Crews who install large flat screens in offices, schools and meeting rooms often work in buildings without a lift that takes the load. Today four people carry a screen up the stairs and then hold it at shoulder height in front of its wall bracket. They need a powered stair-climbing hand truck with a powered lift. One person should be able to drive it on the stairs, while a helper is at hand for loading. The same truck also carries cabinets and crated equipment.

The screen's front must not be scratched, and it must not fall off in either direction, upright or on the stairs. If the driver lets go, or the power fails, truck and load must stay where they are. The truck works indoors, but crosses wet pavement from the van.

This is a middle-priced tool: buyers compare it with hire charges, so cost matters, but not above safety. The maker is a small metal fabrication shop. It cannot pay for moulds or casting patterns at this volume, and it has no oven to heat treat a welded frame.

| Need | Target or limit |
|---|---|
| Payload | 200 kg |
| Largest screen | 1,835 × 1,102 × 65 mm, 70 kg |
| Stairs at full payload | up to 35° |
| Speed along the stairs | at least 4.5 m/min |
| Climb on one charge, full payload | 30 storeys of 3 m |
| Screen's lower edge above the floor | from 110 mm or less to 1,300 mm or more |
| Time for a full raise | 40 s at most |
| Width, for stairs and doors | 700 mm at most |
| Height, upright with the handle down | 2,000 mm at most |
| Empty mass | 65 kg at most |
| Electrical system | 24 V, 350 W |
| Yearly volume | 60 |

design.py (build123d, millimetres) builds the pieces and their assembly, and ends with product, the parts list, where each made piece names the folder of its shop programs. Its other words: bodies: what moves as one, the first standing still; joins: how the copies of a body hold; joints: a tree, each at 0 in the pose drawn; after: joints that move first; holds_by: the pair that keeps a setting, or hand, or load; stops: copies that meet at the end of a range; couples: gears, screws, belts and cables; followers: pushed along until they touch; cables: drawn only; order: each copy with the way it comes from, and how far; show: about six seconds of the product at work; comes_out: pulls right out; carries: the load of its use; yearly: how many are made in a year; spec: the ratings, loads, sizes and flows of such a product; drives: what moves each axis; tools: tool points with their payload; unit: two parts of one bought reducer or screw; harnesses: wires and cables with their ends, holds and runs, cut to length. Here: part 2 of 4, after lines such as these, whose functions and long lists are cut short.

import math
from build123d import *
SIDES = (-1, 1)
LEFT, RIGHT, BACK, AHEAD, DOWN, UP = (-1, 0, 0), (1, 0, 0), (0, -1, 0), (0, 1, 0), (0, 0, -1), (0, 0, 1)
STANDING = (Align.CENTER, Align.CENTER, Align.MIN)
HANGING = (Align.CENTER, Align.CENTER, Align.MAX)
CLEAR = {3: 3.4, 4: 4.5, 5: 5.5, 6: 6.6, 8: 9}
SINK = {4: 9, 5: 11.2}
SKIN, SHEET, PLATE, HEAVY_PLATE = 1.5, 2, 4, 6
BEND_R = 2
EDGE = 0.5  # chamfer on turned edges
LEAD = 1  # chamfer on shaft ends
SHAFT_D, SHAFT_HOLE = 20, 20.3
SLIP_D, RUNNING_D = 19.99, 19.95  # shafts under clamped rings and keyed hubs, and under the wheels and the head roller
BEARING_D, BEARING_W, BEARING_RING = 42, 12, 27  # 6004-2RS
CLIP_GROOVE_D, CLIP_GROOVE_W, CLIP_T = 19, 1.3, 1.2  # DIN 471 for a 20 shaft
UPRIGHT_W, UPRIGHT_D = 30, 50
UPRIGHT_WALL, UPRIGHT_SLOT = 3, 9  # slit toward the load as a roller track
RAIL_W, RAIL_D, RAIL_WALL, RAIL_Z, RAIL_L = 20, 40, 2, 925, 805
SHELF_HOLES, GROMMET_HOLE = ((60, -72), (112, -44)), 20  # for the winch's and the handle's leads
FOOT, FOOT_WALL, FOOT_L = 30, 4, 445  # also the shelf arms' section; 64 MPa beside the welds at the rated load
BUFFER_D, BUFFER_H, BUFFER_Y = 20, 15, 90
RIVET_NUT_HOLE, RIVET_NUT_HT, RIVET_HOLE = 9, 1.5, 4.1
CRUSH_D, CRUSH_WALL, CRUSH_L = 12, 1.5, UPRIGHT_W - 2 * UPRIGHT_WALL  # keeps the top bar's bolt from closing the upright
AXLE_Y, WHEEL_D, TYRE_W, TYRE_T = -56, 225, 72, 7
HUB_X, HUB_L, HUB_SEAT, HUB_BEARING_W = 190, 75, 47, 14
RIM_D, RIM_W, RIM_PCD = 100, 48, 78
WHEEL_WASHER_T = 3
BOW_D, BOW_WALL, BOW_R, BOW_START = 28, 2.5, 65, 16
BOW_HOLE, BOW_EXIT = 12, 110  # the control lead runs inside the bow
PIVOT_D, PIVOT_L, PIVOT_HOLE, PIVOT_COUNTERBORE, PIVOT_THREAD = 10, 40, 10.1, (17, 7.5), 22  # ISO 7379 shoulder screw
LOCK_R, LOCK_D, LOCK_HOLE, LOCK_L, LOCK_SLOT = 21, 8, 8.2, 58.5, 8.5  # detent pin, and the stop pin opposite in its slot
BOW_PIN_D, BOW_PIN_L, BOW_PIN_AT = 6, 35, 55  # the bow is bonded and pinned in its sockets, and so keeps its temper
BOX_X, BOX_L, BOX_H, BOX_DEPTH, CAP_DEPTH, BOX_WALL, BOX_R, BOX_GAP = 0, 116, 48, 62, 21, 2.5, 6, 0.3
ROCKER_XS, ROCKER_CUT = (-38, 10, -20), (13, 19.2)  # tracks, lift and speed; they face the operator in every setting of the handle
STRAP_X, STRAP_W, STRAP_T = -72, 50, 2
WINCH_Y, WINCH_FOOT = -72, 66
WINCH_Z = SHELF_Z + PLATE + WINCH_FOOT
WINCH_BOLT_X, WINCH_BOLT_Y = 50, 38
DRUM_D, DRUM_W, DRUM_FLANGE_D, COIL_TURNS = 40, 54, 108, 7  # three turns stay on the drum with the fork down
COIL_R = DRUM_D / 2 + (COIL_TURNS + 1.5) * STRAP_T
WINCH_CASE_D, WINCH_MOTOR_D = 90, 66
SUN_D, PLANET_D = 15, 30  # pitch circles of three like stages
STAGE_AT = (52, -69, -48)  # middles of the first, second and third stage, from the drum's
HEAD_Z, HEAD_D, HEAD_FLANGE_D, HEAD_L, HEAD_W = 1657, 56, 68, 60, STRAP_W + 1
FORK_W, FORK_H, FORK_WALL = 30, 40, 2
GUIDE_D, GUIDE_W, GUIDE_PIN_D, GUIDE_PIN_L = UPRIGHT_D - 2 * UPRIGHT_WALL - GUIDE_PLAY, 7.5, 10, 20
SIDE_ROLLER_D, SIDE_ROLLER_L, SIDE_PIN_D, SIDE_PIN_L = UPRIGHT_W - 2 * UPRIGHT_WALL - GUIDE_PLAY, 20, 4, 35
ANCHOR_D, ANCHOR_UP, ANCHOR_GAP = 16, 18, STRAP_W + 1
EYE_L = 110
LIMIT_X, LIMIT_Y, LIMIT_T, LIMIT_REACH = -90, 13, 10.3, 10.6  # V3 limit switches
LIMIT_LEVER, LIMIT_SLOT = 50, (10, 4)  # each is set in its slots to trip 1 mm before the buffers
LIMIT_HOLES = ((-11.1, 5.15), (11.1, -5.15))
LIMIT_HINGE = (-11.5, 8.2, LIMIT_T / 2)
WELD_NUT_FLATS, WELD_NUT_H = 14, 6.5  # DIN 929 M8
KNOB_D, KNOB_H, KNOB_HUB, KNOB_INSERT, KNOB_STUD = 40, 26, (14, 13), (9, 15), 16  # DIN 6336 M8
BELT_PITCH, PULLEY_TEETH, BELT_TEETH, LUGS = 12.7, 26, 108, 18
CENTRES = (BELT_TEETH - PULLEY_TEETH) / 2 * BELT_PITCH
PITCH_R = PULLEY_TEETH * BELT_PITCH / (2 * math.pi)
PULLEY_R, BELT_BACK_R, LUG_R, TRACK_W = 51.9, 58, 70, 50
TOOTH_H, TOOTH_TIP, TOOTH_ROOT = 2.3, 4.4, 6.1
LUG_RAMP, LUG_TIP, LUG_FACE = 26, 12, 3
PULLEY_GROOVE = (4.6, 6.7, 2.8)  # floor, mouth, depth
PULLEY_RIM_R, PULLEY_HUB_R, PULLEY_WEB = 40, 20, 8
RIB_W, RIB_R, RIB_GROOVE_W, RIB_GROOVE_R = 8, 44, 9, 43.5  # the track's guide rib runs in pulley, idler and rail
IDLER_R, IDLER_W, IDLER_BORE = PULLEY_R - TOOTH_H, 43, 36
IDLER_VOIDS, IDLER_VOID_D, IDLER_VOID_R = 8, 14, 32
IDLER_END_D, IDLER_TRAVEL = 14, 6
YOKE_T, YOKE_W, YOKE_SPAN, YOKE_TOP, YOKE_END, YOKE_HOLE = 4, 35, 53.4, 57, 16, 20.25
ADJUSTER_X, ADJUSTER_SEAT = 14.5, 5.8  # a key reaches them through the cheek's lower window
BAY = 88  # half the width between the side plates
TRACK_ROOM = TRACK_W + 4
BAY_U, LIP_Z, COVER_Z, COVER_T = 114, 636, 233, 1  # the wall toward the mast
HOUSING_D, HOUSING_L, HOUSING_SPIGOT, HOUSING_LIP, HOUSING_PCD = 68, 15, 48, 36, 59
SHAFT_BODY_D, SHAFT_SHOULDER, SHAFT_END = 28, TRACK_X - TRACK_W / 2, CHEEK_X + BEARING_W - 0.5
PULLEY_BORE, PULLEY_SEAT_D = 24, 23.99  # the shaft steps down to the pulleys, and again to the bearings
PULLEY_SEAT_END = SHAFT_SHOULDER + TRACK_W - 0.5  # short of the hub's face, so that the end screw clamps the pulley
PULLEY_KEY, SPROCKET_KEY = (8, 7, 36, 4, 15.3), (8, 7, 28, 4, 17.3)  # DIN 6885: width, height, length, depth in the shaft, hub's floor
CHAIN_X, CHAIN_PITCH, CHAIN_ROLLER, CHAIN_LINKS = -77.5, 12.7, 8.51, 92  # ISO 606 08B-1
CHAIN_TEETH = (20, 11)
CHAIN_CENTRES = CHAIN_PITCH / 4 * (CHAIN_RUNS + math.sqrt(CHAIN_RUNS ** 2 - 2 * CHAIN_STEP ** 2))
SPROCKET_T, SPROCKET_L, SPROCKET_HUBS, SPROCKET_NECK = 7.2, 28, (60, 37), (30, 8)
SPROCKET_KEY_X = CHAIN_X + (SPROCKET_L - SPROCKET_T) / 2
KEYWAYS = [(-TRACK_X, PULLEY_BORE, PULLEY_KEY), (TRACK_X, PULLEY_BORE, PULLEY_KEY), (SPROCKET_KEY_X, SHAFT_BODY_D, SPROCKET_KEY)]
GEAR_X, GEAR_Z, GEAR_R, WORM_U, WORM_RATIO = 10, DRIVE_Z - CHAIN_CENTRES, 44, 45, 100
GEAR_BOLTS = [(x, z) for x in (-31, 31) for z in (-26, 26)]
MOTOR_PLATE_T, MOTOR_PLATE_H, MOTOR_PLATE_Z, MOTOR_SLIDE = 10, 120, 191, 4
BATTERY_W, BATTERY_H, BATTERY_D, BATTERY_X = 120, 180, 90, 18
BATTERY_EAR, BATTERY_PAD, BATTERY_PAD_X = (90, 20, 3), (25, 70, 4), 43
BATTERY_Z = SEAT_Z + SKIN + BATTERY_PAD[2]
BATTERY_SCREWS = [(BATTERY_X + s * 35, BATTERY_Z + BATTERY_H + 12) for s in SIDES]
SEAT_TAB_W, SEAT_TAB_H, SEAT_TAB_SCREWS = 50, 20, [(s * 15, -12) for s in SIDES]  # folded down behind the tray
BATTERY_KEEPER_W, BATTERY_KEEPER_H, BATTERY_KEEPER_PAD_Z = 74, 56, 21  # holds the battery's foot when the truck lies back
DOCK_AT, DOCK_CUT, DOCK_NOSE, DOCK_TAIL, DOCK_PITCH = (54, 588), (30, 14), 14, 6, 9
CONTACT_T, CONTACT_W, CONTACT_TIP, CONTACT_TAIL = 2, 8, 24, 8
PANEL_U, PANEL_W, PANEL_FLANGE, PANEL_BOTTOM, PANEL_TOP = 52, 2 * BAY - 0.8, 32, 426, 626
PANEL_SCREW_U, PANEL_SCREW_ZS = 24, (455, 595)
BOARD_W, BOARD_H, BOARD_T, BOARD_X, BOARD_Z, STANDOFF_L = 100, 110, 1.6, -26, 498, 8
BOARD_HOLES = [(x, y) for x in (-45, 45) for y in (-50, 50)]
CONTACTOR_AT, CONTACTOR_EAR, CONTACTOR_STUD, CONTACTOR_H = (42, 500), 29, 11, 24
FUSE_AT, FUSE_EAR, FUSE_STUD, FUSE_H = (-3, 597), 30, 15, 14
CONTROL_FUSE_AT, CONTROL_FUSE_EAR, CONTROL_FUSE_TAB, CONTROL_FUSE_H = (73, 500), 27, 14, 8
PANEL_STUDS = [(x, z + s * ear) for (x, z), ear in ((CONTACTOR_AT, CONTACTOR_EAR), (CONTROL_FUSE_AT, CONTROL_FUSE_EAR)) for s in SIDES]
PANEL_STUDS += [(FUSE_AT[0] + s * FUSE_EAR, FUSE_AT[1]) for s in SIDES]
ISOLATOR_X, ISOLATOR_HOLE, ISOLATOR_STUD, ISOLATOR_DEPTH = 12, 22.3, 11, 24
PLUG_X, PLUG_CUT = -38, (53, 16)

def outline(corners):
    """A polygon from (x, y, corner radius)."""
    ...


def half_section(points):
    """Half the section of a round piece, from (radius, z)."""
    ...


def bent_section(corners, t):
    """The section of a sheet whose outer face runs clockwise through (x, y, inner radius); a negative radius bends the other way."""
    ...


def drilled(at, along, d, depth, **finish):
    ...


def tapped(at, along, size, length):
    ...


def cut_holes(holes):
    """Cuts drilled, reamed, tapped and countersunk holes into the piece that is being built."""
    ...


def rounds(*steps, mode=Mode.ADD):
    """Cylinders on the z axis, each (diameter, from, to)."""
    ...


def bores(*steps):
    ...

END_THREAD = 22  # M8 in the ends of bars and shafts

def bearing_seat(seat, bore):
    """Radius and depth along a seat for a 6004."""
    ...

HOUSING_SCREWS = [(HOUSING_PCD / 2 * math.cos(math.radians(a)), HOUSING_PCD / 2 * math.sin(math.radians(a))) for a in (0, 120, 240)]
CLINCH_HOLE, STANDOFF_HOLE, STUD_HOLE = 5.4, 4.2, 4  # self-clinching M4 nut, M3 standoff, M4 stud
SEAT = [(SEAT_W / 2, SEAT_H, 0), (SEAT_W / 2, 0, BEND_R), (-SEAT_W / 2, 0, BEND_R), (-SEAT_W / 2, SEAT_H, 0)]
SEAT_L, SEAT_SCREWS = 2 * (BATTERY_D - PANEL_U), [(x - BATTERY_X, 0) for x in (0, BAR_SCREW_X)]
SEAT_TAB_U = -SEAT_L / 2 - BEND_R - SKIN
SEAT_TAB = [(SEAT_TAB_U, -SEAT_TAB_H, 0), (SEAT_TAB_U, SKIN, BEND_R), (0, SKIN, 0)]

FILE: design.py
def make_battery_tray():
    with BuildPart() as tray:
        extrude(Plane.XZ * bent_section(SEAT, SKIN), SEAT_L / 2, both=True)
        extrude(Plane.YZ * bent_section(SEAT_TAB, SKIN), SEAT_TAB_W / 2, both=True)
        with Locations(*SEAT_SCREWS):
            Hole(CLEAR[5] / 2)
        with Locations(*[Plane((x, SEAT_TAB_U, z), z_dir=BACK) for x, z in SEAT_TAB_SCREWS]):
            Hole(CLINCH_HOLE / 2, 2 * SKIN)
    return tray.part


def make_battery_keeper():
    with BuildPart() as keeper:
        with BuildSketch():
            with Locations((0, -SEAT_TAB_H)):
                RectangleRounded(BATTERY_KEEPER_W, BATTERY_KEEPER_H, 3, align=(Align.CENTER, Align.MIN))
            with Locations(*SEAT_TAB_SCREWS):
                Circle(CLEAR[4] / 2, mode=Mode.SUBTRACT)
        extrude(amount=SHEET)
    return keeper.part


PANEL_CHANNEL = [(PANEL_W / 2, PANEL_FLANGE, 0), (PANEL_W / 2, 0, BEND_R), (-PANEL_W / 2, 0, BEND_R), (-PANEL_W / 2, PANEL_FLANGE, 0)]
PANEL_STANDOFFS = [(BOARD_X + x, BOARD_Z + z) for x, z in BOARD_HOLES]
PANEL_HOLES = [(CLINCH_HOLE, BATTERY_SCREWS), (STANDOFF_HOLE, PANEL_STANDOFFS), (STUD_HOLE, PANEL_STUDS)]


def make_battery_clamp():
    """Holds the battery on its dock, and carries controller, contactor and fuses."""
    with BuildPart() as panel:
        extrude(Plane.XY.offset(PANEL_BOTTOM) * bent_section(PANEL_CHANNEL, SHEET), PANEL_TOP - PANEL_BOTTOM, UP)
        with BuildSketch(Plane.XZ):
            for d, places in PANEL_HOLES:
                with Locations(*places):
                    Circle(d / 2)
            with Locations(DOCK_AT):
                Rectangle(*DOCK_CUT)
        extrude(amount=-SHEET, mode=Mode.SUBTRACT)
        with BuildSketch(Plane.YZ), Locations(*[(PANEL_SCREW_U, z) for z in PANEL_SCREW_ZS]):
            Circle(CLINCH_HOLE / 2)
        extrude(amount=BAY, both=True, mode=Mode.SUBTRACT)
    return panel.part


def make_controller():
    with BuildPart() as board:
        with BuildSketch():
            Rectangle(BOARD_W, BOARD_H)
            with Locations(*BOARD_HOLES):
                Circle(1.6, mode=Mode.SUBTRACT)
        extrude(amount=BOARD_T)
    return board.part


def keyway(z, d, key):
    """The floor of a DIN 6885 keyway in a shaft along z, open toward +x."""
    width, _, length, depth, _ = key
    with BuildSketch(Plane((d / 2 - depth, 0, z), x_dir=UP, z_dir=RIGHT)) as floor:
        SlotOverall(length, width)
    return floor.sketch


def make_drive_shaft():
    r, seat, big = SLIP_D / 2, PULLEY_SEAT_D / 2, SHAFT_BODY_D / 2
    half = [(big, SHAFT_SHOULDER - EDGE), (big - EDGE, SHAFT_SHOULDER), (seat, SHAFT_SHOULDER), (seat, PULLEY_SEAT_END - EDGE), (seat - EDGE, PULLEY_SEAT_END),
            (r, PULLEY_SEAT_END), (r, SHAFT_END - LEAD), (r - LEAD, SHAFT_END), (0, SHAFT_END)]
    with BuildPart() as shaft:
        revolve(half_section(half + [(x, -z) for x, z in half[::-1]]), Axis.Z)
        for z, d, key in KEYWAYS:
            extrude(keyway(z, d, key), key[1], mode=Mode.SUBTRACT)
        cut_holes([tapped((0, 0, s * SHAFT_END), (0, 0, -s), 8, END_THREAD) for s in SIDES])
    return shaft.part


HOUSING_SEAT, HOUSING_SEAT_L = BEARING_D + 0.03, BEARING_W + 0.5  # the ring finds its place, then retaining compound holds it
HOUSING_OUTSIDE = [(HOUSING_SPIGOT / 2 - EDGE, 0), (HOUSING_SPIGOT / 2, EDGE), (HOUSING_SPIGOT / 2, PLATE), (HOUSING_D / 2, PLATE), (HOUSING_D / 2, HOUSING_L - LEAD), (HOUSING_D / 2 - LEAD, HOUSING_L)]
HOUSING_INSIDE = [(HOUSING_SEAT / 2 + EDGE, 0), (HOUSING_SEAT / 2, EDGE), (HOUSING_SEAT / 2, HOUSING_SEAT_L), (HOUSING_LIP / 2, HOUSING_SEAT_L), (HOUSING_LIP / 2, HOUSING_L)]
HOUSING_HOLES = [tapped((x, y, HOUSING_L), DOWN, 4, HOUSING_L - PLATE + 2) for x, y in HOUSING_SCREWS]


def make_bearing_housing():
    with BuildPart() as housing:
        revolve(half_section(HOUSING_OUTSIDE + HOUSING_INSIDE[::-1]), Axis.Z)
        cut_holes(HOUSING_HOLES)
    return housing.part


IDLER_SEAT = BEARING_D - 0.1  # the bearings are pressed into the plastic, and shut in by the yoke
IDLER_INSIDE = bearing_seat(IDLER_SEAT, IDLER_BORE)
IDLER_HOLES = [drilled((p.position.X, p.position.Y, IDLER_W / 2), DOWN, IDLER_VOID_D, IDLER_W + 1) for p in PolarLocations(IDLER_VOID_R, IDLER_VOIDS)]


def make_idler():
    half = [(RIB_GROOVE_R, RIB_GROOVE_W / 2), (IDLER_R, RIB_GROOVE_W / 2), (IDLER_R, IDLER_W / 2 - LEAD), (IDLER_R - LEAD, IDLER_W / 2)]
    half += [(r, IDLER_W / 2 - depth) for r, depth in IDLER_INSIDE]
    with BuildPart() as idler:
        revolve(half_section(half + [(r, -z) for r, z in half[::-1]]), Axis.Z)
        cut_holes(IDLER_HOLES)
    return idler.part


IDLER_AXLE_BODY, IDLER_AXLE_END = TRACK_ROOM - 0.4, PLATE - 0.5


def make_idler_axle():
    """Its outer shoulder, at z = 0, is drawn against the cheek."""
    with BuildPart() as axle:
        rounds((SLIP_D, -IDLER_AXLE_BODY, 0))
        chamfer(axle.edges().filter_by(GeomType.CIRCLE), EDGE)
        rounds((IDLER_END_D, -IDLER_AXLE_BODY - IDLER_AXLE_END, IDLER_AXLE_END))
        ends = axle.edges().filter_by(GeomType.CIRCLE).sort_by(Axis.Z)
        chamfer([ends[0], ends[-1]], EDGE)
        cut_holes([tapped((0, 0, IDLER_AXLE_END), DOWN, 8, END_THREAD)])
    return axle.part


YOKE = [(-YOKE_SPAN / 2, -YOKE_END, 0), (-YOKE_SPAN / 2, YOKE_TOP, YOKE_T), (YOKE_SPAN / 2, YOKE_TOP, YOKE_T), (YOKE_SPAN / 2, -YOKE_END, 0)]
YOKE_HOLES = [drilled((-YOKE_SPAN / 2, 0, 0), RIGHT, YOKE_HOLE, YOKE_SPAN + 1)] + [drilled((s * ADJUSTER_X, 0, YOKE_TOP), DOWN, ADJUSTER_SEAT, YOKE_T + 1) for s in SIDES]


def make_idler_yoke():
    with BuildPart() as yoke:
        extrude(Plane.XZ * bent_section(YOKE, YOKE_T), YOKE_W / 2, both=True)
        cut_holes(YOKE_HOLES)
    return yoke.part


# ---------------------------------------------------------------- bought: pulleys and tracks

def make_drive_pulley():
    floor, mouth, depth = PULLEY_GROOVE
    rim, w, r = math.sqrt(PULLEY_R ** 2 - mouth ** 2 / 4), TRACK_W / 2, PULLEY_BORE / 2
    half = [(RIB_GROOVE_R, RIB_GROOVE_W / 2), (PULLEY_R, RIB_GROOVE_W / 2), (PULLEY_R, w), (PULLEY_RIM_R, w), (PULLEY_RIM_R, PULLEY_WEB / 2),
            (PULLEY_HUB_R, PULLEY_WEB / 2), (PULLEY_HUB_R, w), (r + EDGE, w), (r, w - EDGE)]
    with BuildPart() as pulley:
        revolve(half_section(half + [(x, -z) for x, z in half[::-1]]), Axis.Z)
        with BuildSketch(), PolarLocations(0, PULLEY_TEETH):
            Polygon((rim, mouth / 2), (PULLEY_R - depth, floor / 2), (PULLEY_R - depth, -floor / 2), (rim, -mouth / 2), (PULLEY_R + 2, 0), align=None)
        extrude(amount=w, both=True, mode=Mode.SUBTRACT)
        Box(PULLEY_KEY[4], PULLEY_KEY[0], TRACK_W, align=(Align.MIN, Align.CENTER, Align.CENTER), mode=Mode.SUBTRACT)
    return pulley.part


def on_track(s):
    """The frame at s along the track's pitch line, up the run beside the mast and down the run on the stairs; its x points outward."""
    half = BELT_TEETH * BELT_PITCH / 2
    second, s = divmod(s, half)
    return Rot(0, 0, 180 * second) * Pos(0, min(s, CENTRES) - CENTRES / 2) * Rot(0, 0, math.degrees(max(s - CENTRES, 0) / PITCH_R))


def make_track():
    lug = [(0, BELT_BACK_R - 0.5), (LUG_RAMP, LUG_R), (LUG_RAMP + LUG_TIP, LUG_R), (LUG_RAMP + LUG_TIP + LUG_FACE, BELT_BACK_R - 0.5)]
    with BuildPart() as track:
        with BuildSketch():
            SlotCenterToCenter(CENTRES, 2 * BELT_BACK_R, rotation=90)
            SlotCenterToCenter(CENTRES, 2 * PULLEY_R, rotation=90, mode=Mode.SUBTRACT)
            for k in range(LUGS):
                Polygon(*[(on_track(k * BELT_TEETH * BELT_PITCH / LUGS + s + 2) * Pos(r, 0)).position for s, r in lug], align=None)
            with Locations(*[on_track(k * BELT_PITCH) for k in range(BELT_TEETH)]):
                Polygon((IDLER_R, -TOOTH_TIP / 2), (PULLEY_R + 0.1, -TOOTH_ROOT / 2), (PULLEY_R + 0.1, TOOTH_ROOT / 2), (IDLER_R, TOOTH_TIP / 2), align=None)
        extrude(amount=TRACK_W)
        with BuildSketch(Plane.XY.offset(TRACK_W / 2)):
            SlotCenterToCenter(CENTRES, 2 * PITCH_R, rotation=90)
            SlotCenterToCenter(CENTRES, 2 * RIB_R, rotation=90, mode=Mode.SUBTRACT)
        extrude(amount=RIB_W / 2, both=True)
    return track.part


# ---------------------------------------------------------------- bought: wheels

TYRE_MID, TYRE_TALL = (WHEEL_D + RIM_D) / 4, (WHEEL_D - RIM_D) / 4


def make_wheel_rim():
    with BuildPart() as rim:
        rounds((RIM_D, -RIM_W / 2, RIM_W / 2), (RIM_D + 22, RIM_W / 2, RIM_W / 2 + 2.5), (RIM_D + 22, -RIM_W / 2 - 2.5, -RIM_W / 2))
        Hole(RIM_D / 2 - 2.5)
        Cylinder(RIM_D / 2 - 2, 4)  # the two halves meet here
        Cylinder(HUB_SEAT / 2 + 2.5, HUB_L - 2)
        with BuildSketch(), PolarLocations(RIM_PCD / 2, 4, 45):
            RegularPolygon(7.5, 6)
        extrude(amount=8, both=True)
        Hole(HUB_SEAT / 2 - 2)
        with Locations(*[(0, 0, s * (HUB_L / 2 - 1 - HUB_BEARING_W / 2)) for s in SIDES]):
            Cylinder(HUB_SEAT / 2, HUB_BEARING_W, mode=Mode.SUBTRACT)
        with Locations((RIM_D / 2 - 10, 0)):
            rounds((8, 0, 32))  # valve
    return rim.part


def make_wheel_bearings():
    with BuildPart() as bearings:
        Cylinder(SHAFT_D / 2 + 2.5, HUB_L)  # inner rings and the tube between them
        with Locations(*[(0, 0, s * (HUB_L / 2 - 1 - HUB_BEARING_W / 2)) for s in SIDES]):
            Cylinder(HUB_SEAT / 2, HUB_BEARING_W)
        Hole(SHAFT_D / 2)
    return bearings.part


def make_tyre():
    with BuildPart() as tyre:
        with BuildSketch(Plane.XZ):
            with Locations((TYRE_MID, 0)):
                RectangleRounded(2 * TYRE_TALL, TYRE_W, TYRE_TALL - 2)
            with Locations((RIM_D / 2 + 8, 0)):
                Rectangle(16, RIM_W)
            with Locations((TYRE_MID, 0)):
                RectangleRounded(2 * (TYRE_TALL - TYRE_T), TYRE_W - 10, TYRE_TALL - TYRE_T - 2, mode=Mode.SUBTRACT)
            with Locations((RIM_D / 2 + 8, 0)):
                Rectangle(20, RIM_W - 26, mode=Mode.SUBTRACT)  # open between the beads
            with Locations(*[(RIM_D / 2 + 4, s * RIM_W) for s in SIDES]):
                Rectangle(16, RIM_W, mode=Mode.SUBTRACT)  # room for the rim's flanges
            with Locations(*[(WHEEL_D / 2 - k * k / 6, 5 * k) for k in (-3, -1, 1, 3)]):
                Rectangle(8, 2.5, mode=Mode.SUBTRACT)  # tread grooves
        revolve(axis=Axis.Z)
    return tyre.part


# ---------------------------------------------------------------- bought: worm gearmotor and chain

def plain_ring(outside, bore, length):
    with BuildPart() as ring:
        rounds((outside, 0, length))
        Hole(bore / 2)
    return ring.part


GEAR_FOOT_U, GEAR_NECK = BAY_U - MOTOR_PLATE_T, -58
OUTPUT_BEARINGS, WORM_BEARINGS = (-50, 12), (-40, 45)
OUTPUT_BEARING_D, OUTPUT_BEARING_W = 47, 14  # 6204
MOTOR_FROM, MOTOR_TO, BRAKE_TO = 65, 185, 214
MOTOR_LEADS = (-50, 22, 120)  # from the worm's axis
BRAKE_LEADS = (-38, 22, 205)


def make_gear_case():
    with BuildPart() as case:
        Cylinder(GEAR_R, 76, rotation=(0, 90, 0))
        fillet(case.edges().filter_by(GeomType.CIRCLE), 36)
        with Locations(Plane.YZ):
            rounds((58, GEAR_NECK, 0))
        with Locations((0, WORM_U)):
            rounds((44, -46, 55), (84, 55, MOTOR_FROM))
        with Locations((0, GEAR_FOOT_U)):
            Box(84, 14, 76, align=(Align.CENTER, Align.MAX, Align.CENTER))
            Box(28, GEAR_FOOT_U - WORM_U, 68, align=(Align.CENTER, Align.MAX, Align.CENTER))
        with Locations(Plane.YZ):
            bores((77, -12, 12), (22, GEAR_NECK, 28), (35, GEAR_NECK, GEAR_NECK + 7), *[(OUTPUT_BEARING_D, x, x + OUTPUT_BEARING_W) for x in OUTPUT_BEARINGS])
        with Locations((0, WORM_U)):
            bores((22, -42, MOTOR_FROM), *[(32, z, z + 10) for z in WORM_BEARINGS])
        with Locations(*[Plane((x, GEAR_FOOT_U, z), z_dir=BACK) for x, z in GEAR_BOLTS]):
            bores((8, 0, 14))
    return case.part


def make_track_motor():
    with BuildPart() as motor:
        rounds((80, MOTOR_FROM, MOTOR_TO))
        with Locations((MOTOR_LEADS[0] + 6, MOTOR_LEADS[1], MOTOR_LEADS[2])):
            Box(32, 16, 24, align=HANGING)  # lead outlet
        bores((55.5, MOTOR_FROM + 7, MOTOR_TO - 10), (12.2, MOTOR_FROM, MOTOR_TO))
    return motor.part


def make_track_brake():
    with BuildPart() as brake:
        rounds((76, MOTOR_TO, BRAKE_TO))
        with Locations((BRAKE_LEADS[0] + 4, BRAKE_LEADS[1], BRAKE_LEADS[2])):
            Box(20, 10, 12, align=HANGING)  # lead outlet
        bores((58, MOTOR_TO + 3, MOTOR_TO + 9), (14, MOTOR_TO, BRAKE_TO - 3))
    return brake.part


def make_worm_shaft():
    """Worm, armature, commutator and brake disc on one shaft."""
    with BuildPart() as shaft:
        rounds((12, -40, MOTOR_TO + 12), (18, -20, 20), (54, 80, 150), (26, 152, 172), (56, MOTOR_TO + 3.3, MOTOR_TO + 8.7))
    return shaft.part


def make_worm_wheel():
    return plain_ring(71, SHAFT_D, 20)


def make_output_shaft():
    with BuildPart() as shaft:
        rounds((SHAFT_D, CHAIN_X - GEAR_X - 5, 25))
        chamfer(shaft.edges().filter_by(GeomType.CIRCLE), LEAD)
        extrude(keyway(SPROCKET_KEY_X - GEAR_X, SHAFT_D, OUTPUT_KEY), OUTPUT_KEY[1], mode=Mode.SUBTRACT)
    return shaft.part


def make_output_bearing():
    return plain_ring(OUTPUT_BEARING_D, SHAFT_D, OUTPUT_BEARING_W)


def make_worm_bearing():
    return plain_ring(32, 12, 10)


def make_output_seal():
    """DIN 3760 A 20 x 35 x 7, with its case as fitted and its lip as moulded."""
    with BuildPart() as seal:
        revolve(half_section([(11, 0), (17.5, 0), (17.5, 7), (16, 7), (16, 1.5), (12.2, 1.5), (12, 6), (10.6, 6), (9.6, 5), (10.8, 2.5)]), Axis.Z)
    return seal.part


def sprocket_r(teeth):
    return CHAIN_PITCH / 2 / math.sin(math.pi / teeth)


def chain_pins():
    """The pins, clockwise from the top of the large sprocket; the small sprocket lies along +x."""
    (n1, n2), (r1, r2) = CHAIN_TEETH, map(sprocket_r, CHAIN_TEETH)
    lean = math.degrees(math.asin((r1 - r2) / CHAIN_CENTRES))
    run, wrap = CHAIN_CENTRES * math.cos(math.radians(lean)) / CHAIN_PITCH, n2 * (0.5 - lean / 180)
    pins = []
    for k in range(CHAIN_LINKS):
        s = (k - lean * n1 / 360) % CHAIN_LINKS
        if s < run:
            pins.append(Vector(s * CHAIN_PITCH, r1).rotate(Axis.Z, -lean))
        elif s < run + wrap:
            pins.append(Vector(CHAIN_CENTRES, 0) + Vector(0, r2).rotate(Axis.Z, -lean - (s - run) * 360 / n2))
        elif s < 2 * run + wrap:
            pins.append(Vector(CHAIN_CENTRES, 0) + Vector((run + wrap - s) * CHAIN_PITCH, -r2).rotate(Axis.Z, lean))
        else:
            pins.append(Vector(0, -r1).rotate(Axis.Z, lean - (s - 2 * run - wrap) * 360 / n1))
    return pins


def make_chain():
    with BuildPart() as inner:
        with BuildSketch(Plane.XY.offset(3.9), Plane.XY.offset(-5.6)):
            SlotCenterToCenter(CHAIN_PITCH, 11.8)
        extrude(amount=1.7)
        with GridLocations(CHAIN_PITCH, 0, 2, 1):
            Cylinder(CHAIN_ROLLER / 2, 7.8)
            Hole(2.3)
    with BuildPart() as outer:
        with BuildSketch(Plane.XY.offset(5.7), Plane.XY.offset(-7.2)):
            SlotCenterToCenter(CHAIN_PITCH, 11)
        extrude(amount=1.5)
        with GridLocations(CHAIN_PITCH, 0, 2, 1):
            Cylinder(2.25, 17)
    pins, links = chain_pins(), (inner.part.solid(), outer.part.solid())
    places = [Location((p + q) / 2, (0, 0, math.degrees(math.atan2(q.Y - p.Y, q.X - p.X)))) for p, q in zip(pins, pins[1:] + pins[:1])]
    return Part(Compound([links[k % 2].moved(place) for k, place in enumerate(places)]).wrapped)


def sprocket(teeth, hub, bore, key):
    """A tooth gap, the keyway and the set screw point along +x."""
    r, t, seat = sprocket_r(teeth), SPROCKET_T / 2, CHAIN_ROLLER / 2 + 0.05
    with BuildPart() as wheel:
        revolve(half_section([(bore / 2, -t), (r - 4, -t), (r + 2.5, 1.6 - t), (r + 2.5, t - 1.6), (r - 4, t), (hub / 2, t), (hub / 2, SPROCKET_L - t), (bore / 2, SPROCKET_L - t)]), Axis.Z)
        with BuildSketch(), PolarLocations(r, teeth):
            Circle(seat)
            Polygon((-2.1, -3.7), (4, -7), (4, 7), (-2.1, 3.7), align=None)
        extrude(amount=t, both=True, mode=Mode.SUBTRACT)
        Box(key[4], key[0], 3 * SPROCKET_L, align=(Align.MIN, Align.CENTER, Align.CENTER), mode=Mode.SUBTRACT)
        with Locations(Plane((0, 0, SPROCKET_L / 2), z_dir=RIGHT)):
            bores((6, key[4], hub))
    return wheel.part


OUTPUT_KEY = (6, 6, 22, 3.5, 12.8)


def make_shaft_sprocket():
    return sprocket(CHAIN_TEETH[0], SPROCKET_HUBS[0], SHAFT_BODY_D, SPROCKET_KEY)


def make_motor_sprocket():
    """Its hub is grooved for the chain's plates."""
    (neck, end), t = SPROCKET_NECK, SPROCKET_T / 2
    with BuildPart() as wheel:
        add(sprocket(CHAIN_TEETH[1], SPROCKET_HUBS[1], SHAFT_D, OUTPUT_KEY))
        revolve(half_section([(neck / 2, t), (neck, t), (neck, end), (neck / 2, end)]), Axis.Z, mode=Mode.SUBTRACT)
    return wheel.part


def parallel_key(key):
    with BuildPart() as bar:
        with BuildSketch():
            SlotOverall(key[2], key[0])
        extrude(amount=key[1])
    return bar.part


def make_pulley_key():
    return parallel_key(PULLEY_KEY)


def make_sprocket_key():
    return parallel_key(SPROCKET_KEY)


def make_output_key():
    return parallel_key(OUTPUT_KEY)


def make_bearing_inner_ring():
    return plain_ring(BEARING_RING, SHAFT_D, BEARING_W)


def make_bearing_outer_ring():
    with BuildPart() as ring:
        rounds((BEARING_D, 0, BEARING_W))
        chamfer(ring.edges().filter_by(GeomType.CIRCLE), EDGE)
        bores((BEARING_RING + 0.1, 0, BEARING_W), (36, 0, 0.3), (36, BEARING_W - 0.3, BEARING_W))
    return ring.part


# ---------------------------------------------------------------- bought: winch and strap

BRACKET_IN, BRACKET_OUT, TIE_AT = 32, 36, (44, -46)
WINCH_MOTOR_FROM, WINCH_MOTOR_TO, WINCH_END = 92, 206, 236
WINCH_LEADS = SHELF_HOLES[0][0] - STRAP_X
RING_D = SUN_D + 2 * PLANET_D


def make_winch_drum():
    with BuildPart() as drum:
        rounds((34, -38, 38), (DRUM_D, -30, 30), (DRUM_FLANGE_D, DRUM_W / 2, 30), (DRUM_FLANGE_D, -30, -DRUM_W / 2))
        Hole(14)
    return drum.part


def make_winch_bracket():
    with BuildPart() as bracket:
        extrude(Plane.XY.offset(BRACKET_IN) * outline([(-52, -WINCH_FOOT, 0), (52, -WINCH_FOOT, 0), (48, 48, 44), (-48, 48, 44)]), BRACKET_OUT - BRACKET_IN, UP)
        with Locations((0, 2 - WINCH_FOOT, BRACKET_IN)):
            Box(100, 4, 30, align=STANDING)
        with Locations(*[Plane((s * WINCH_BOLT_Y, -WINCH_FOOT, WINCH_BOLT_X), x_dir=RIGHT, z_dir=AHEAD) for s in SIDES]):
            Box(14, 14, 11, align=STANDING)  # weld nuts
            bores((8, 0, 11))
        Hole(20)
        with Locations(*[(s * TIE_AT[0], TIE_AT[1]) for s in SIDES]):
            Hole(3)
    return bracket.part


def make_winch_tie_bar():
    with BuildPart() as bar:
        rounds((10, -BRACKET_IN, BRACKET_IN), (6, -42, 42))
        with BuildSketch(Plane.XY.offset(BRACKET_OUT), Plane.XY.offset(-BRACKET_OUT - 5)):
            RegularPolygon(5, 6, major_radius=False)
        extrude(amount=5)
    return bar.part


def make_winch_ring_bearing():
    with BuildPart() as ring:
        rounds((40, BRACKET_IN, BRACKET_OUT + 1), (46, 30.3, BRACKET_IN))
        Hole(17.05)
    return ring.part


def make_winch_gear_housing():
    with BuildPart() as housing:
        rounds((WINCH_CASE_D, -84, -BRACKET_OUT))
        fillet(housing.edges().sort_by(Axis.Z)[0], 8)
        rounds((34, -90, -84))
        with PolarLocations(WINCH_CASE_D / 2 - 1, 4, 45):
            rounds((9, -72, -BRACKET_OUT), (7, -76, -72))  # screws in their ribs
        bores((RING_D + 0.4, -80, -BRACKET_OUT))
    return housing.part


def make_winch_motor_housing():
    r = WINCH_CASE_D / 2
    with BuildPart() as housing:
        revolve(half_section([(9, BRACKET_OUT), (r, BRACKET_OUT), (r, 66), (35, 76), (35, WINCH_MOTOR_FROM), (9, WINCH_MOTOR_FROM)]), Axis.Z)
        with PolarLocations(r - 1, 4, 45):
            rounds((9, BRACKET_OUT, 60), (7, 60, 64))
        bores((RING_D + 0.4, BRACKET_OUT, 64))
    return housing.part


def make_winch_motor():
    with BuildPart() as motor:
        rounds((WINCH_MOTOR_D, WINCH_MOTOR_FROM, WINCH_MOTOR_TO))
        with Locations((0, -WINCH_MOTOR_D / 2 + 2, WINCH_LEADS)):
            Box(12, 8, 26)  # lead outlet
        bores((47, WINCH_MOTOR_FROM + 6, WINCH_MOTOR_TO - 6), (10.1, WINCH_MOTOR_FROM, WINCH_MOTOR_TO))
    return motor.part


def make_winch_brake():
    with BuildPart() as brake:
        rounds((WINCH_MOTOR_D + 6, WINCH_MOTOR_TO, WINCH_END))
        fillet(brake.edges().sort_by(Axis.Z)[-1], 6)
        bores((52, WINCH_MOTOR_TO + 3, WINCH_MOTOR_TO + 8), (12, WINCH_MOTOR_TO, WINCH_END - 6))
    return brake.part


def make_winch_armature():
    """With the first sun gear and the brake disc."""
    with BuildPart() as armature:
        rounds((SUN_D, STAGE_AT[0] - 6, STAGE_AT[0] + 6), (10, STAGE_AT[0], WINCH_MOTOR_TO + 12), (46, 106, 172), (22, 175, 195), (50, WINCH_MOTOR_TO + 3.3, WINCH_MOTOR_TO + 7.7))
    return armature.part


PLANET_R = (SUN_D + PLANET_D) / 2


def carrier_cage(middle):
    """Two plates and three pins."""
    rounds((66, middle - 9, middle - 6.5), (66, middle + 6.5, middle + 9))
    with PolarLocations(PLANET_R, 3):
        rounds((10, middle - 7, middle + 7))


def make_first_carrier():
    """With the hexagonal shaft through the drum, and the second sun gear."""
    with BuildPart() as carrier:
        carrier_cage(STAGE_AT[0])
        bores((SUN_D + 2, STAGE_AT[0], STAGE_AT[0] + 9))
        with BuildSketch(Plane.XY.offset(STAGE_AT[1])):
            RegularPolygon(4, 6, major_radius=False)
        extrude(amount=STAGE_AT[0] - STAGE_AT[1] - 7)
        rounds((SUN_D, STAGE_AT[1] - 6, STAGE_AT[1] + 6))
    return carrier.part


def make_second_carrier():
    """With the third sun gear."""
    with BuildPart() as carrier:
        carrier_cage(STAGE_AT[1])
        rounds((SUN_D, STAGE_AT[1] + 7, STAGE_AT[2] + 6))
        Hole(4.7)
    return carrier.part


def make_third_carrier():
    """With the splined hub that turns the drum."""
    with BuildPart() as carrier:
        carrier_cage(STAGE_AT[2])
        rounds((28, STAGE_AT[2] + 7, -24))
        Hole(SUN_D / 2 + 0.1)
    return carrier.part


def make_planet_gear():
    return plain_ring(PLANET_D - 0.2, 10, 12)


def make_strap_coil():
    """The turns on the drum."""
    with BuildPart() as coil:
        with BuildSketch():
            with BuildLine():
                for face in (0, STRAP_T - 0.1):
                    for k in range(COIL_TURNS):
                        r = DRUM_D / 2 + k * STRAP_T + face
                        CenterArc((0, 0), r, 180, -180)
                        CenterArc((-STRAP_T / 2, 0), r + STRAP_T / 2, 0, -180)
                for r in (DRUM_D / 2, DRUM_D / 2 + COIL_TURNS * STRAP_T):
                    Line((-r, 0), (0.1 - r - STRAP_T, 0))
            make_face()
        extrude(amount=STRAP_W / 2, both=True)
    return coil.part


STRAP_R = HEAD_D / 2 + STRAP_T / 2
STRAP_LEAN = math.degrees(math.atan2(-WINCH_Y, HEAD_Z - WINCH_Z) + math.asin((COIL_R - STRAP_R) / math.hypot(WINCH_Y, HEAD_Z - WINCH_Z)))
STRAP_BACK = Vector(-1, 0).rotate(Axis.Z, -STRAP_LEAN)


def make_strap_run():
    """From under the drum, up and over the head roller, whose axis is the origin."""
    drum, radii = Vector(WINCH_Y, WINCH_Z - HEAD_Z), (-STRAP_T / 2, STRAP_T / 2)
    with BuildPart() as run:
        with BuildSketch():
            with BuildLine():
                for r in radii:
                    Line(drum + STRAP_BACK * (COIL_R + r), STRAP_BACK * (STRAP_R + r))
                    CenterArc((0, 0), STRAP_R + r, 0, 180 - STRAP_LEAN)
                    CenterArc(drum, COIL_R + r, 0, -180 - STRAP_LEAN)
                Line(*[drum + (COIL_R + r, 0) for r in radii])
                Line(*[(STRAP_R + r, 0) for r in radii])
            make_face()
        extrude(amount=STRAP_W / 2, both=True)
    return run.part


def make_strap_eye():
    r = ANCHOR_D / 2 + STRAP_T
    with BuildPart() as eye:
        with BuildSketch():
            Circle(r)
            Polygon((-r, 0), (r - 1, 4), (2 * STRAP_T - r, 36), (2 * STRAP_T - r, EYE_L), (-r, EYE_L), align=None)
            Circle(ANCHOR_D / 2, mode=Mode.SUBTRACT)
        extrude(amount=STRAP_W / 2, both=True)
    return eye.part


ANCHOR_SPAN, ANCHOR_GROOVE_D = ANCHOR_GAP + 2 * HEAVY_PLATE, 15.2
ANCHOR_GRIP = ANCHOR_SPAN + 0.6


def make_anchor_pin():
    with BuildPart() as pin:
        rounds((ANCHOR_D, -ANCHOR_GRIP, 0), (ANCHOR_GROOVE_D, -ANCHOR_GRIP - 2, 0), (ANCHOR_D, -70, -ANCHOR_GRIP - 1.1))
        chamfer(pin.edges().sort_by(Axis.Z)[0], LEAD)
        rounds((25, 0, 4.5))
    return pin.part


# ---------------------------------------------------------------- bought: buffers, plugs and cable fittings

def make_lower_buffer():
    with BuildPart() as buffer:
        rounds((BUFFER_D, 0, BUFFER_H), (6, -18, 0))
    return buffer.part


RIVET_NUT_BODY, RIVET_NUT_END, RIVET_NUT_NECK = 8.9, 16.5, 10


def make_rivet_nut():
    with BuildPart() as part:
        rounds((13, 0, RIVET_NUT_HT), (RIVET_NUT_BODY, -RIVET_NUT_END, 0))  # as sold: setting folds the neck to a collar behind the wall
        chamfer(part.faces().sort_by(Axis.Z)[0].edges(), 0.4)
        with Locations((0, 0, -RIVET_NUT_END / 2 - 0.3)), PolarLocations(RIVET_NUT_BODY / 2, 24):
            Box(0.3, 0.06 * RIVET_NUT_BODY, RIVET_NUT_END - 0.6, mode=Mode.SUBTRACT)  # straight knurl
        bores((6, -RIVET_NUT_END, 0), (7.2, -RIVET_NUT_NECK, RIVET_NUT_HT))
    return part.part


def make_upper_buffer():
    return plain_ring(BUFFER_D, CRUSH_D, CRUSH_L)


def tube_plug(w, h, inner_w, inner_h):
    with BuildPart() as plug:
        with BuildSketch():
            RectangleRounded(w, h, 2)
        extrude(amount=3)
        chamfer(plug.edges().group_by(Axis.Z)[-1], 1)
        with BuildSketch():
            RectangleRounded(inner_w + 0.2, inner_h + 0.2, 2)  # over the ribs
            Rectangle(inner_w - 4, inner_h - 4, mode=Mode.SUBTRACT)
        extrude(amount=-6.5)
    return plug.part


def make_mast_cap():
    return tube_plug(UPRIGHT_W, UPRIGHT_D, UPRIGHT_W - 2 * UPRIGHT_WALL, UPRIGHT_D - 2 * UPRIGHT_WALL)


def make_rail_cap():
    return tube_plug(RAIL_W, RAIL_D, RAIL_W - 2 * RAIL_WALL, RAIL_D - 2 * RAIL_WALL)


def make_post_plug():
    return tube_plug(FORK_W, FORK_W, FORK_W - 2 * FORK_WALL, FORK_W - 2 * FORK_WALL)


def make_tube_plug():
    return tube_plug(FOOT, FOOT, FOOT - 2 * FOOT_WALL, FOOT - 2 * FOOT_WALL)


def make_fork_plug():
    return tube_plug(FORK_W, FORK_H, FORK_W - 2 * FORK_WALL, FORK_H - 2 * FORK_WALL)


def make_grommet():
    with BuildPart() as grommet:
        r = GROMMET_HOLE / 2
        revolve(half_section([(7, -3), (r - 0.5, -3), (r + 1, 0), (r, 0), (r, PLATE), (r + 2.5, PLATE), (r + 2, PLATE + 2), (7, PLATE + 2)]), Axis.Z)
    return grommet.part


def make_bow_grommet():
    with BuildPart() as grommet:
        rounds((BOW_HOLE + 0.2, -BOW_WALL - 1.5, 0), (BOW_HOLE + 3, 0, 1.5))
        Hole(4.5)
    return grommet.part


LEAD_D, CLIP_OFFSET, GLAND_L = 5.6, 10, 22  # bore of clips and glands as closed on a lead


def make_cable_clip():
    """The lead runs along y, beside the screw."""
    with BuildPart() as clip:
        with BuildSketch(Plane.XZ):
            with Locations((CLIP_OFFSET / 2 - 2.5, 1)):
                Rectangle(CLIP_OFFSET + 5, 2)
            with Locations((CLIP_OFFSET, LEAD_D / 2 + 1.2)):
                Circle(LEAD_D / 2 + 1.2)
                Circle(LEAD_D / 2, mode=Mode.SUBTRACT)
        extrude(amount=6, both=True)
        Hole(CLEAR[4] / 2)
    return clip.part

def make_stick_on_clip():
    """The lead runs along y."""
    with BuildPart() as clip:
        Box(13, 13, 1.2, align=STANDING)
        with BuildSketch(Plane.XZ), Locations((0, LEAD_D / 2 + 1.2)):
            Circle(LEAD_D / 2 + 1)
            Circle(LEAD_D / 2 - 0.1, mode=Mode.SUBTRACT)
            Rectangle(1.5, LEAD_D, align=(Align.CENTER, Align.MIN), mode=Mode.SUBTRACT)
        extrude(amount=4, both=True)
    return clip.part


def make_gland():
    with BuildPart() as gland:
        rounds((16, -10, 0), (18, 0, GLAND_L))
        fillet(gland.edges().sort_by(Axis.Z)[-1], 4)
        with BuildSketch(Plane.XY, Plane.XY.offset(9)):
            RegularPolygon(9.5, 6, major_radius=False)
        extrude(amount=6)
        bores((10, -10, 10), (LEAD_D, 10, GLAND_L))
    return gland.part


def nut(d, flats, height):
    with BuildPart() as part:
        with BuildSketch():
            RegularPolygon(flats / 2, 6, major_radius=False)
            Circle(d / 2, mode=Mode.SUBTRACT)
        extrude(amount=height)
    return part.part


def make_gland_nut():
    return nut(16, 20, 5)


# ---------------------------------------------------------------- bought: electrics

DOCK_BODY = (DOCK_CUT[0] + 5, DOCK_CUT[1] + 5)
DOCK_CONTACTS = [(k * DOCK_PITCH, 0) for k in (-1, 0, 1)]  # minus, charging, plus


def make_battery():
    """Its face toward the dock lies at y = 0."""
    behind = (Align.CENTER, Align.MAX, Align.MIN)
    with BuildPart() as battery:
        Box(BATTERY_W, BATTERY_D, BATTERY_H, align=behind)
        fillet(battery.edges().filter_by(Axis.Y), 4)
        with Locations((0, 0, BATTERY_H)):
            Box(BATTERY_EAR[0], BATTERY_EAR[2], BATTERY_EAR[1], align=behind)
        with BuildSketch(Plane.XZ), Locations((-BATTERY_X, -BATTERY_Z)):
            with Locations(*BATTERY_SCREWS):
                Circle(CLEAR[4] / 2)
            with Locations(DOCK_AT):
                Rectangle(DOCK_BODY[0] + 1, DOCK_BODY[1] + 1)
        extrude(amount=DOCK_NOSE + 0.5, mode=Mode.SUBTRACT)
        with BuildSketch(Plane.XZ), Locations((DOCK_AT[0] - BATTERY_X, DOCK_AT[1] - BATTERY_Z)), Locations(*DOCK_CONTACTS):
            Rectangle(CONTACT_T, CONTACT_W + 1)  # its three sprung sockets
        extrude(amount=CONTACT_TIP + 1, mode=Mode.SUBTRACT)
        with BuildSketch(Plane.XY.offset(BATTERY_H)), Locations((0, 18 - BATTERY_D)):
            SlotOverall(80, 20)  # finger grip
        extrude(amount=-15, mode=Mode.SUBTRACT)
    return battery.part


def make_battery_dock():
    w, h = DOCK_CUT
    with BuildPart() as dock:
        Box(*DOCK_BODY, DOCK_NOSE, align=STANDING)
        chamfer(dock.edges().group_by(Axis.Z)[-1], 2)
        Box(w - 0.2, h - 0.2, DOCK_TAIL, align=HANGING)
        extrude(Plane.XZ * outline([(-w / 2 - 0.5, -SHEET, 0), (-w / 2 + 0.5, -DOCK_TAIL, 0), (w / 2 - 0.5, -DOCK_TAIL, 0), (w / 2 + 0.5, -SHEET, 0)]), 3, both=True)  # snap ears
        with BuildSketch(), Locations(*DOCK_CONTACTS):
            Rectangle(CONTACT_T, CONTACT_W)
        extrude(amount=DOCK_NOSE, both=True, mode=Mode.SUBTRACT)
    return dock.part


def make_dock_contact():
    with BuildPart() as contact:
        with Locations((0, 0, -CONTACT_TAIL)):
            Box(CONTACT_T, CONTACT_W, CONTACT_TAIL + CONTACT_TIP, align=STANDING)
        chamfer(contact.edges().group_by(Axis.Z)[-1], EDGE)
    return contact.part


def make_contactor():
    with BuildPart() as contactor:
        Box(44, 28, CONTACTOR_H, align=STANDING)
        fillet(contactor.edges().filter_by(Axis.Z), 3)
        with BuildSketch():
            SlotCenterToCenter(2 * CONTACTOR_EAR, 12)
        extrude(amount=2)
        with GridLocations(2 * CONTACTOR_EAR, 0, 2, 1):
            Hole(CLEAR[4] / 2)
        with GridLocations(2 * CONTACTOR_STUD, 0, 2, 1):
            rounds((5, CONTACTOR_H, CONTACTOR_H + 9))
    return contactor.part


def make_fuse_holder():
    with BuildPart() as holder:
        Box(46, 18, FUSE_H - 1, align=STANDING)
        with Locations((0, 0, FUSE_H - 1)):
            Box(16, 18, 8, mode=Mode.SUBTRACT)
        with BuildSketch():
            SlotCenterToCenter(2 * FUSE_EAR, 12)
        extrude(amount=2)
        with GridLocations(2 * FUSE_EAR, 0, 2, 1):
            Hole(CLEAR[4] / 2)
        with GridLocations(2 * FUSE_STUD, 0, 2, 1):
            rounds((5, FUSE_H - 1, FUSE_H + 9))
    return holder.part


def make_fuse():
    with BuildPart() as fuse:
        Box(41, 12, 1, align=HANGING)
        Box(14, 12, 7)
        with GridLocations(2 * FUSE_STUD, 0, 2, 1):
            Hole(2.6)
    return fuse.part


def make_control_fuse():
    with BuildPart() as holder:
        Box(38, 14, CONTROL_FUSE_H, align=STANDING)
        Box(11, 4, CONTROL_FUSE_H + 9, align=STANDING)  # the fuse
        with BuildSketch():
            SlotCenterToCenter(2 * CONTROL_FUSE_EAR, 12)
        extrude(amount=2)
        with GridLocations(2 * CONTROL_FUSE_EAR, 0, 2, 1):
            Hole(CLEAR[4] / 2)
        with GridLocations(2 * CONTROL_FUSE_TAB, 0, 2, 1):
            Box(0.8, 6.3, CONTROL_FUSE_H + 8, align=STANDING)
    return holder.part


def make_isolator():
    with BuildPart() as isolator:
        rounds((36, -ISOLATOR_DEPTH, -SKIN), (22, -SKIN, 12), (16, 12, 16))
        with Locations((0, 0, 16)):
            Box(20, 6, 16, align=STANDING)  # key
        with GridLocations(2 * ISOLATOR_STUD, 0, 2, 1):
            rounds((5, -ISOLATOR_DEPTH - 9, -ISOLATOR_DEPTH))
    return isolator.part


def make_isolator_nut():
    return nut(22, 28, 5)


SOCKET_DEPTH, PLUG_TOP = 16, 48


def make_winch_socket():
    w, h = PLUG_CUT
    with BuildPart() as socket:
        Box(w + 5, h + 5, 14, align=STANDING)
        Box(w - 0.2, h - 0.2, SOCKET_DEPTH, align=HANGING)
        extrude(Plane.XZ * outline([(-w / 2 - 0.5, -SKIN, 0), (-w / 2 + 0.5, -9, 0), (w / 2 - 0.5, -9, 0), (w / 2 + 0.5, -SKIN, 0)]), 3, both=True)  # snap ears
        with Locations((0, 0, 2)):
            Box(w - 3, h - 4, 12, align=STANDING, mode=Mode.SUBTRACT)
    return socket.part


def make_winch_plug():
    w, h = PLUG_CUT
    with BuildPart() as plug:
        with Locations((0, 0, 14)):
            Box(w, h, PLUG_TOP - 14, align=STANDING)
        fillet(plug.edges().filter_by(Axis.Z), 2)
        with Locations((0, 0, 2)):
            Box(w - 3, h - 4, 12, align=STANDING)
    return plug.part


CHARGE_DEPTH = 13


def make_charging_socket():
    with BuildPart() as socket:
        rounds((16, -CHARGE_DEPTH, 7), (19, 0, 2))
        with PolarLocations(3.5, 3):
            bores((2, -2, 7))
    return socket.part


def make_charging_socket_nut():
    return nut(16, 19, 3)


def make_limit_switch():
    with BuildPart() as body:
        Box(27.8, 15.9, LIMIT_T, align=STANDING)
        fillet(body.edges().filter_by(Axis.Z), 1)
        with Locations(*[(LIMIT_HINGE[0], 8.1, z) for z in (1.2, LIMIT_T - 1.2)]):
            Box(3, 2, 2.4)  # ears for the lever's pin
        with Locations(LIMIT_HINGE):
            Cylinder(0.8, LIMIT_T - 2, mode=Mode.SUBTRACT)
        with Locations(*LIMIT_HOLES):
            Hole(1.55)
        with Locations(Location((6.3, 8, LIMIT_T / 2), (90, 0, 0))):
            Cylinder(2, 12, mode=Mode.SUBTRACT)
    return body.part


def make_limit_lever():
    with BuildPart() as lever:
        with Locations(LIMIT_HINGE):
            Cylinder(0.7, LIMIT_T - 2.2)
        with Locations(Location(LIMIT_HINGE, (0, 0, 6.9)) * Pos(LIMIT_LEVER / 2, 0.65)):
            Box(LIMIT_LEVER, 0.5, 4.4)
        with Locations(Location((6.3, 10.9, LIMIT_T / 2), (90, 0, 0))):
            Cylinder(1.5, 4, align=STANDING)  # plunger
    return lever.part


ROCKER_DEPTH = 19


def make_rocker_switch():
    w, h = ROCKER_CUT
    with BuildPart() as switch:
        Box(21, 15, 2, align=STANDING)
        Box(h - 0.2, w - 0.2, 12.5, align=HANGING)
        extrude(Plane.XZ * outline([(-8, 2, 0), (8, 2, 0), (8, 5.5, 0), (0, 3.5, 0), (-8, 5.5, 0)]), 5, both=True)
        extrude(Plane.XZ * outline([(-h / 2 - 0.5, -BOX_WALL, 0), (-h / 2 + 0.5, -9, 0), (h / 2 - 0.5, -9, 0), (h / 2 + 0.5, -BOX_WALL, 0)]), 2, both=True)  # snap ears
        with GridLocations(7, 0, 3, 1):
            Box(0.8, 4.8, ROCKER_DEPTH, align=HANGING)
    return switch.part


LAMP_DEPTH, STOP_DEPTH = 14, 30


def make_charge_lamp():
    with BuildPart() as lamp:
        revolve(half_section([(0, -LAMP_DEPTH), (3.5, -LAMP_DEPTH), (4.5, -BOX_WALL), (4, -BOX_WALL), (4, 0), (5, 0), (5, 1), (2.5, 3), (0, 3)]), Axis.Z)
    return lamp.part


def make_stop_button():
    with BuildPart() as body:
        rounds((20, 0, 5), (16, -10, 0), (15, -STOP_DEPTH, -10))
        bores((10.1, -6, 5))
    return body.part


def make_stop_button_head():
    with BuildPart() as head:
        rounds((30, 11, 24))
        fillet(head.edges().sort_by(Axis.Z)[-1], 6)
        rounds((10, -2, 11))
    return head.part


def make_stop_button_nut():
    return plain_ring(20, 16, 4)


# ---------------------------------------------------------------- standard parts

SMALL_WASHER_T, WASHER_T, LARGE_WASHER_T, SHIM_T = 0.5, 1.6, 2, 1
KEY_FLATS = {3: 2, 4: 2.5, 5: 3, 6: 4, 8: 5}


def shank(d, length):
    return half_section([(0, 0), (0, -length), (d / 2 - 0.4, -length), (d / 2, 0.4 - length), (d / 2, 0)])


def hexagon(flats, z):
    with BuildSketch(Plane.XY.offset(z)) as sketch:
        RegularPolygon(flats / 2, 6, major_radius=False)
    return sketch.sketch


def make_hexagon_bolt(length):
    """ISO 4017 M8."""
    with BuildPart() as bolt:
        revolve(shank(8, length), Axis.Z)
        extrude(hexagon(13, 0), 5.3)
    return bolt.part


def make_cap_screw(d, length):
    """ISO 4762."""
    with BuildPart() as screw:
        revolve(shank(d, length), Axis.Z)
        rounds((1.5 * d + 1, 0, d))
        extrude(hexagon(KEY_FLATS[d] + 1, d), -0.55 * d, mode=Mode.SUBTRACT)
    return screw.part


def make_button_screw(d, length):
    """ISO 7380."""
    with BuildPart() as screw:
        rounds((1.9 * d, 0, 0.55 * d))
        fillet(screw.edges().sort_by(Axis.Z)[-1], 0.5 * d)
        revolve(shank(d, length), Axis.Z)
        extrude(hexagon(KEY_FLATS[d], 0.55 * d), -0.35 * d, mode=Mode.SUBTRACT)
    return screw.part


def make_countersunk_screw(d, length):
    """ISO 10642."""
    with BuildPart() as screw:
        revolve(shank(d, length), Axis.Z)
        Cone(d / 2, SINK[d] / 2, (SINK[d] - d) / 2, align=HANGING)
        extrude(hexagon(KEY_FLATS[d], 0), -0.4 * d, mode=Mode.SUBTRACT)
    return screw.part


def make_tapping_screw():
    with BuildPart() as screw:
        revolve(half_section([(0, -19), (0.3, -19), (1.45, -16.7), (1.45, 0), (2.75, 0), (2.75, 1.4), (1.8, 2.4), (0, 2.4)]), Axis.Z)
        with Locations((0, 0, 2.4)), PolarLocations(0, 2, 0, 180):
            Box(3, 0.7, 2.6, mode=Mode.SUBTRACT)
    return screw.part


SET_SCREW_L, ADJUSTER_L, ADJUSTER_DOG = 10, 45, 4


def make_set_screw():
    with BuildPart() as screw:
        revolve(shank(6, SET_SCREW_L), Axis.Z)
        extrude(hexagon(3, 0), -4, mode=Mode.SUBTRACT)
    return screw.part


def make_adjuster():
    """DIN 915 M8; the shoulder behind its dog point lies at z = 0."""
    top = ADJUSTER_L - ADJUSTER_DOG
    with BuildPart() as screw:
        rounds((8, 0, top), (5.5, -ADJUSTER_DOG, 0))
        extrude(hexagon(4, top), -5, mode=Mode.SUBTRACT)
    return screw.part


def circlip(groove, t):
    """DIN 471."""
    with BuildPart() as clip:
        with BuildSketch():
            with Locations((0, -0.5)):
                Circle(groove / 2 + 2.2)
            with Locations(*[(3 * s, groove / 2 + 1.5) for s in SIDES]):
                Circle(2.2)
                Circle(1, mode=Mode.SUBTRACT)
            Circle(groove / 2, mode=Mode.SUBTRACT)
            Rectangle(1.4, 15, align=(Align.CENTER, Align.MIN), mode=Mode.SUBTRACT)
        extrude(amount=t)
    return clip.part


def make_circlip():
    return circlip(CLIP_GROOVE_D, CLIP_T)


def make_anchor_circlip():
    return circlip(ANCHOR_GROOVE_D, 1)


def make_washer():
    return plain_ring(16, 8.4, WASHER_T)


def make_large_washer():
    return plain_ring(24, 8.4, LARGE_WASHER_T)


def make_wheel_washer():
    return plain_ring(37, 21, WHEEL_WASHER_T)


def make_shim():
    return plain_ring(28, SHAFT_D + 0.1, SHIM_T)


def make_small_washer():
    return plain_ring(7, 3.2, SMALL_WASHER_T)


def make_lock_nut():
    with BuildPart() as part:
        extrude(hexagon(5.5, 0), 2.4)
        rounds((5.2, 2.4, 4))
        Hole(1.5)
    return part.part


RIVET_D, RIVET_GRIP, RIVET_HEAD, RIVET_RIM, RIVET_CROWN, RIVET_BULB, MANDREL_D = 4, 4, 8.4, 0.59, 1.7, 5.8, 2.45


def make_blind_rivet():
    """As set through a clip and the rail's wall."""
    r, rim, bore, tail = RIVET_D / 2, (RIVET_HEAD / 2, RIVET_RIM), MANDREL_D / 2, -RIVET_GRIP - RIVET_D
    with BuildPart() as rivet:
        with BuildSketch(Plane.XZ):
            with BuildLine():
                Polyline(rim, (RIVET_HEAD / 2, 0), (r, 0), (r, -RIVET_GRIP))
                Spline((r, -RIVET_GRIP), (RIVET_BULB / 2, -RIVET_GRIP - 0.4 * RIVET_D), (0.54 * RIVET_D, tail), tangents=((1, 0), (-0.2, -1)))
                Polyline((0.54 * RIVET_D, tail), (bore, tail), (bore, RIVET_CROWN))
                ThreePointArc((bore, RIVET_CROWN), (0.32 * RIVET_HEAD, RIVET_RIM + 0.72 * (RIVET_CROWN - RIVET_RIM)), rim)
            make_face()
        revolve(axis=Axis.Z)
    return rivet.part


def make_rivet_mandrel():
    tail = -RIVET_GRIP - RIVET_D
    with BuildPart() as mandrel:
        rounds((MANDREL_D, tail, 0.3 * RIVET_CROWN), (0.92 * RIVET_D, tail - 0.4 * RIVET_D, tail))
        fillet(mandrel.edges().group_by(Axis.Z)[0], RIVET_D / 4)
    return mandrel.part


def make_pivot_screw():
    """The shoulder's end lies at z = 0."""
    with BuildPart() as screw:
        revolve(shank(8, 13), Axis.Z)
        rounds((PIVOT_D, 0, PIVOT_L), (16, PIVOT_L, PIVOT_L + 7))
        chamfer(screw.edges().sort_by(Axis.Z)[-1], EDGE)
        extrude(hexagon(5, PIVOT_L + 7), -4.2, mode=Mode.SUBTRACT)
    return screw.part


def make_detent_pin():
    with BuildPart() as pin:
        rounds((LOCK_D - 0.05, -LOCK_L, 0), (12, 0, 2.5))  # the sprung ball behind the flange is drawn pressed in
        chamfer(pin.edges().sort_by(Axis.Z)[0], 1.2)
        Box(7, 4, 11.5, align=STANDING)
        with Locations((11.6, 0, 8.6)):
            Torus(11.6, 0.9)  # the pull ring, hanging
    return pin.part


STOP_PIN_L = 40


def spring_pin(d, length, wall):
    """ISO 8752, as driven in; it is 0.4 to 0.8 thicker when free."""
    with BuildPart() as pin:
        rounds((d, -length, 0))
        chamfer(pin.edges().filter_by(GeomType.CIRCLE), wall / 2)
        Hole(d / 2 - wall)
        Box(1, d, length, align=(Align.CENTER, Align.MAX, Align.MAX), mode=Mode.SUBTRACT)
    return pin.part


def make_stop_pin():
    return spring_pin(LOCK_D, STOP_PIN_L, 1.5)


def make_bow_pin():
    return spring_pin(BOW_PIN_D, BOW_PIN_L, 1.2)


def make_small_nut():
    return nut(4, 7, 3.2)


def make_weld_nut():
    return nut(8, WELD_NUT_FLATS, WELD_NUT_H)


def make_star_knob():
    with BuildPart() as knob:
        with BuildSketch(Plane.XY.offset(KNOB_HUB[1])) as star:
            Circle(KNOB_D / 2)
            with PolarLocations(0.56 * KNOB_D, 7):
                Circle(0.15 * KNOB_D, mode=Mode.SUBTRACT)
            fillet(star.vertices(), 0.06 * KNOB_D)
        extrude(amount=KNOB_H - KNOB_HUB[1])
        with Locations((0, 0, KNOB_H - 0.9 * KNOB_D)):
            Sphere(0.9 * KNOB_D, mode=Mode.INTERSECT)  # domed top
        fillet(knob.faces().sort_by(Axis.Z)[-1].edges(), 0.03 * KNOB_D)
        rounds((KNOB_HUB[0], 0, KNOB_HUB[1]))
        bores((KNOB_INSERT[0], 0, KNOB_INSERT[1]))
    return knob.part


def make_knob_stud():
    with BuildPart() as stud:
        revolve(shank(8, KNOB_STUD), Axis.Z)
        rounds((KNOB_INSERT[0], 0, KNOB_INSERT[1]))
    return stud.part


def dowel(d, length):
    with BuildPart() as pin:
        rounds((d, 0, length))
        chamfer(pin.edges().filter_by(GeomType.CIRCLE), EDGE)
    return pin.part


def make_guide_pin():
    return dowel(GUIDE_PIN_D, GUIDE_PIN_L)


def make_side_pin():
    return dowel(SIDE_PIN_D, SIDE_PIN_L)


def make_standoff():
    return plain_ring(STANDOFF_HOLE, 3, STANDOFF_L)


def make_clinch_nut():
    with BuildPart() as part:
        rounds((7.9, 0, 2), (CLINCH_HOLE, -0.9, 0))
        Hole(2)
    return part.part


def make_clinch_stud():
    with BuildPart() as stud:
        rounds((STUD_HOLE, 0, 10))
    return stud.part
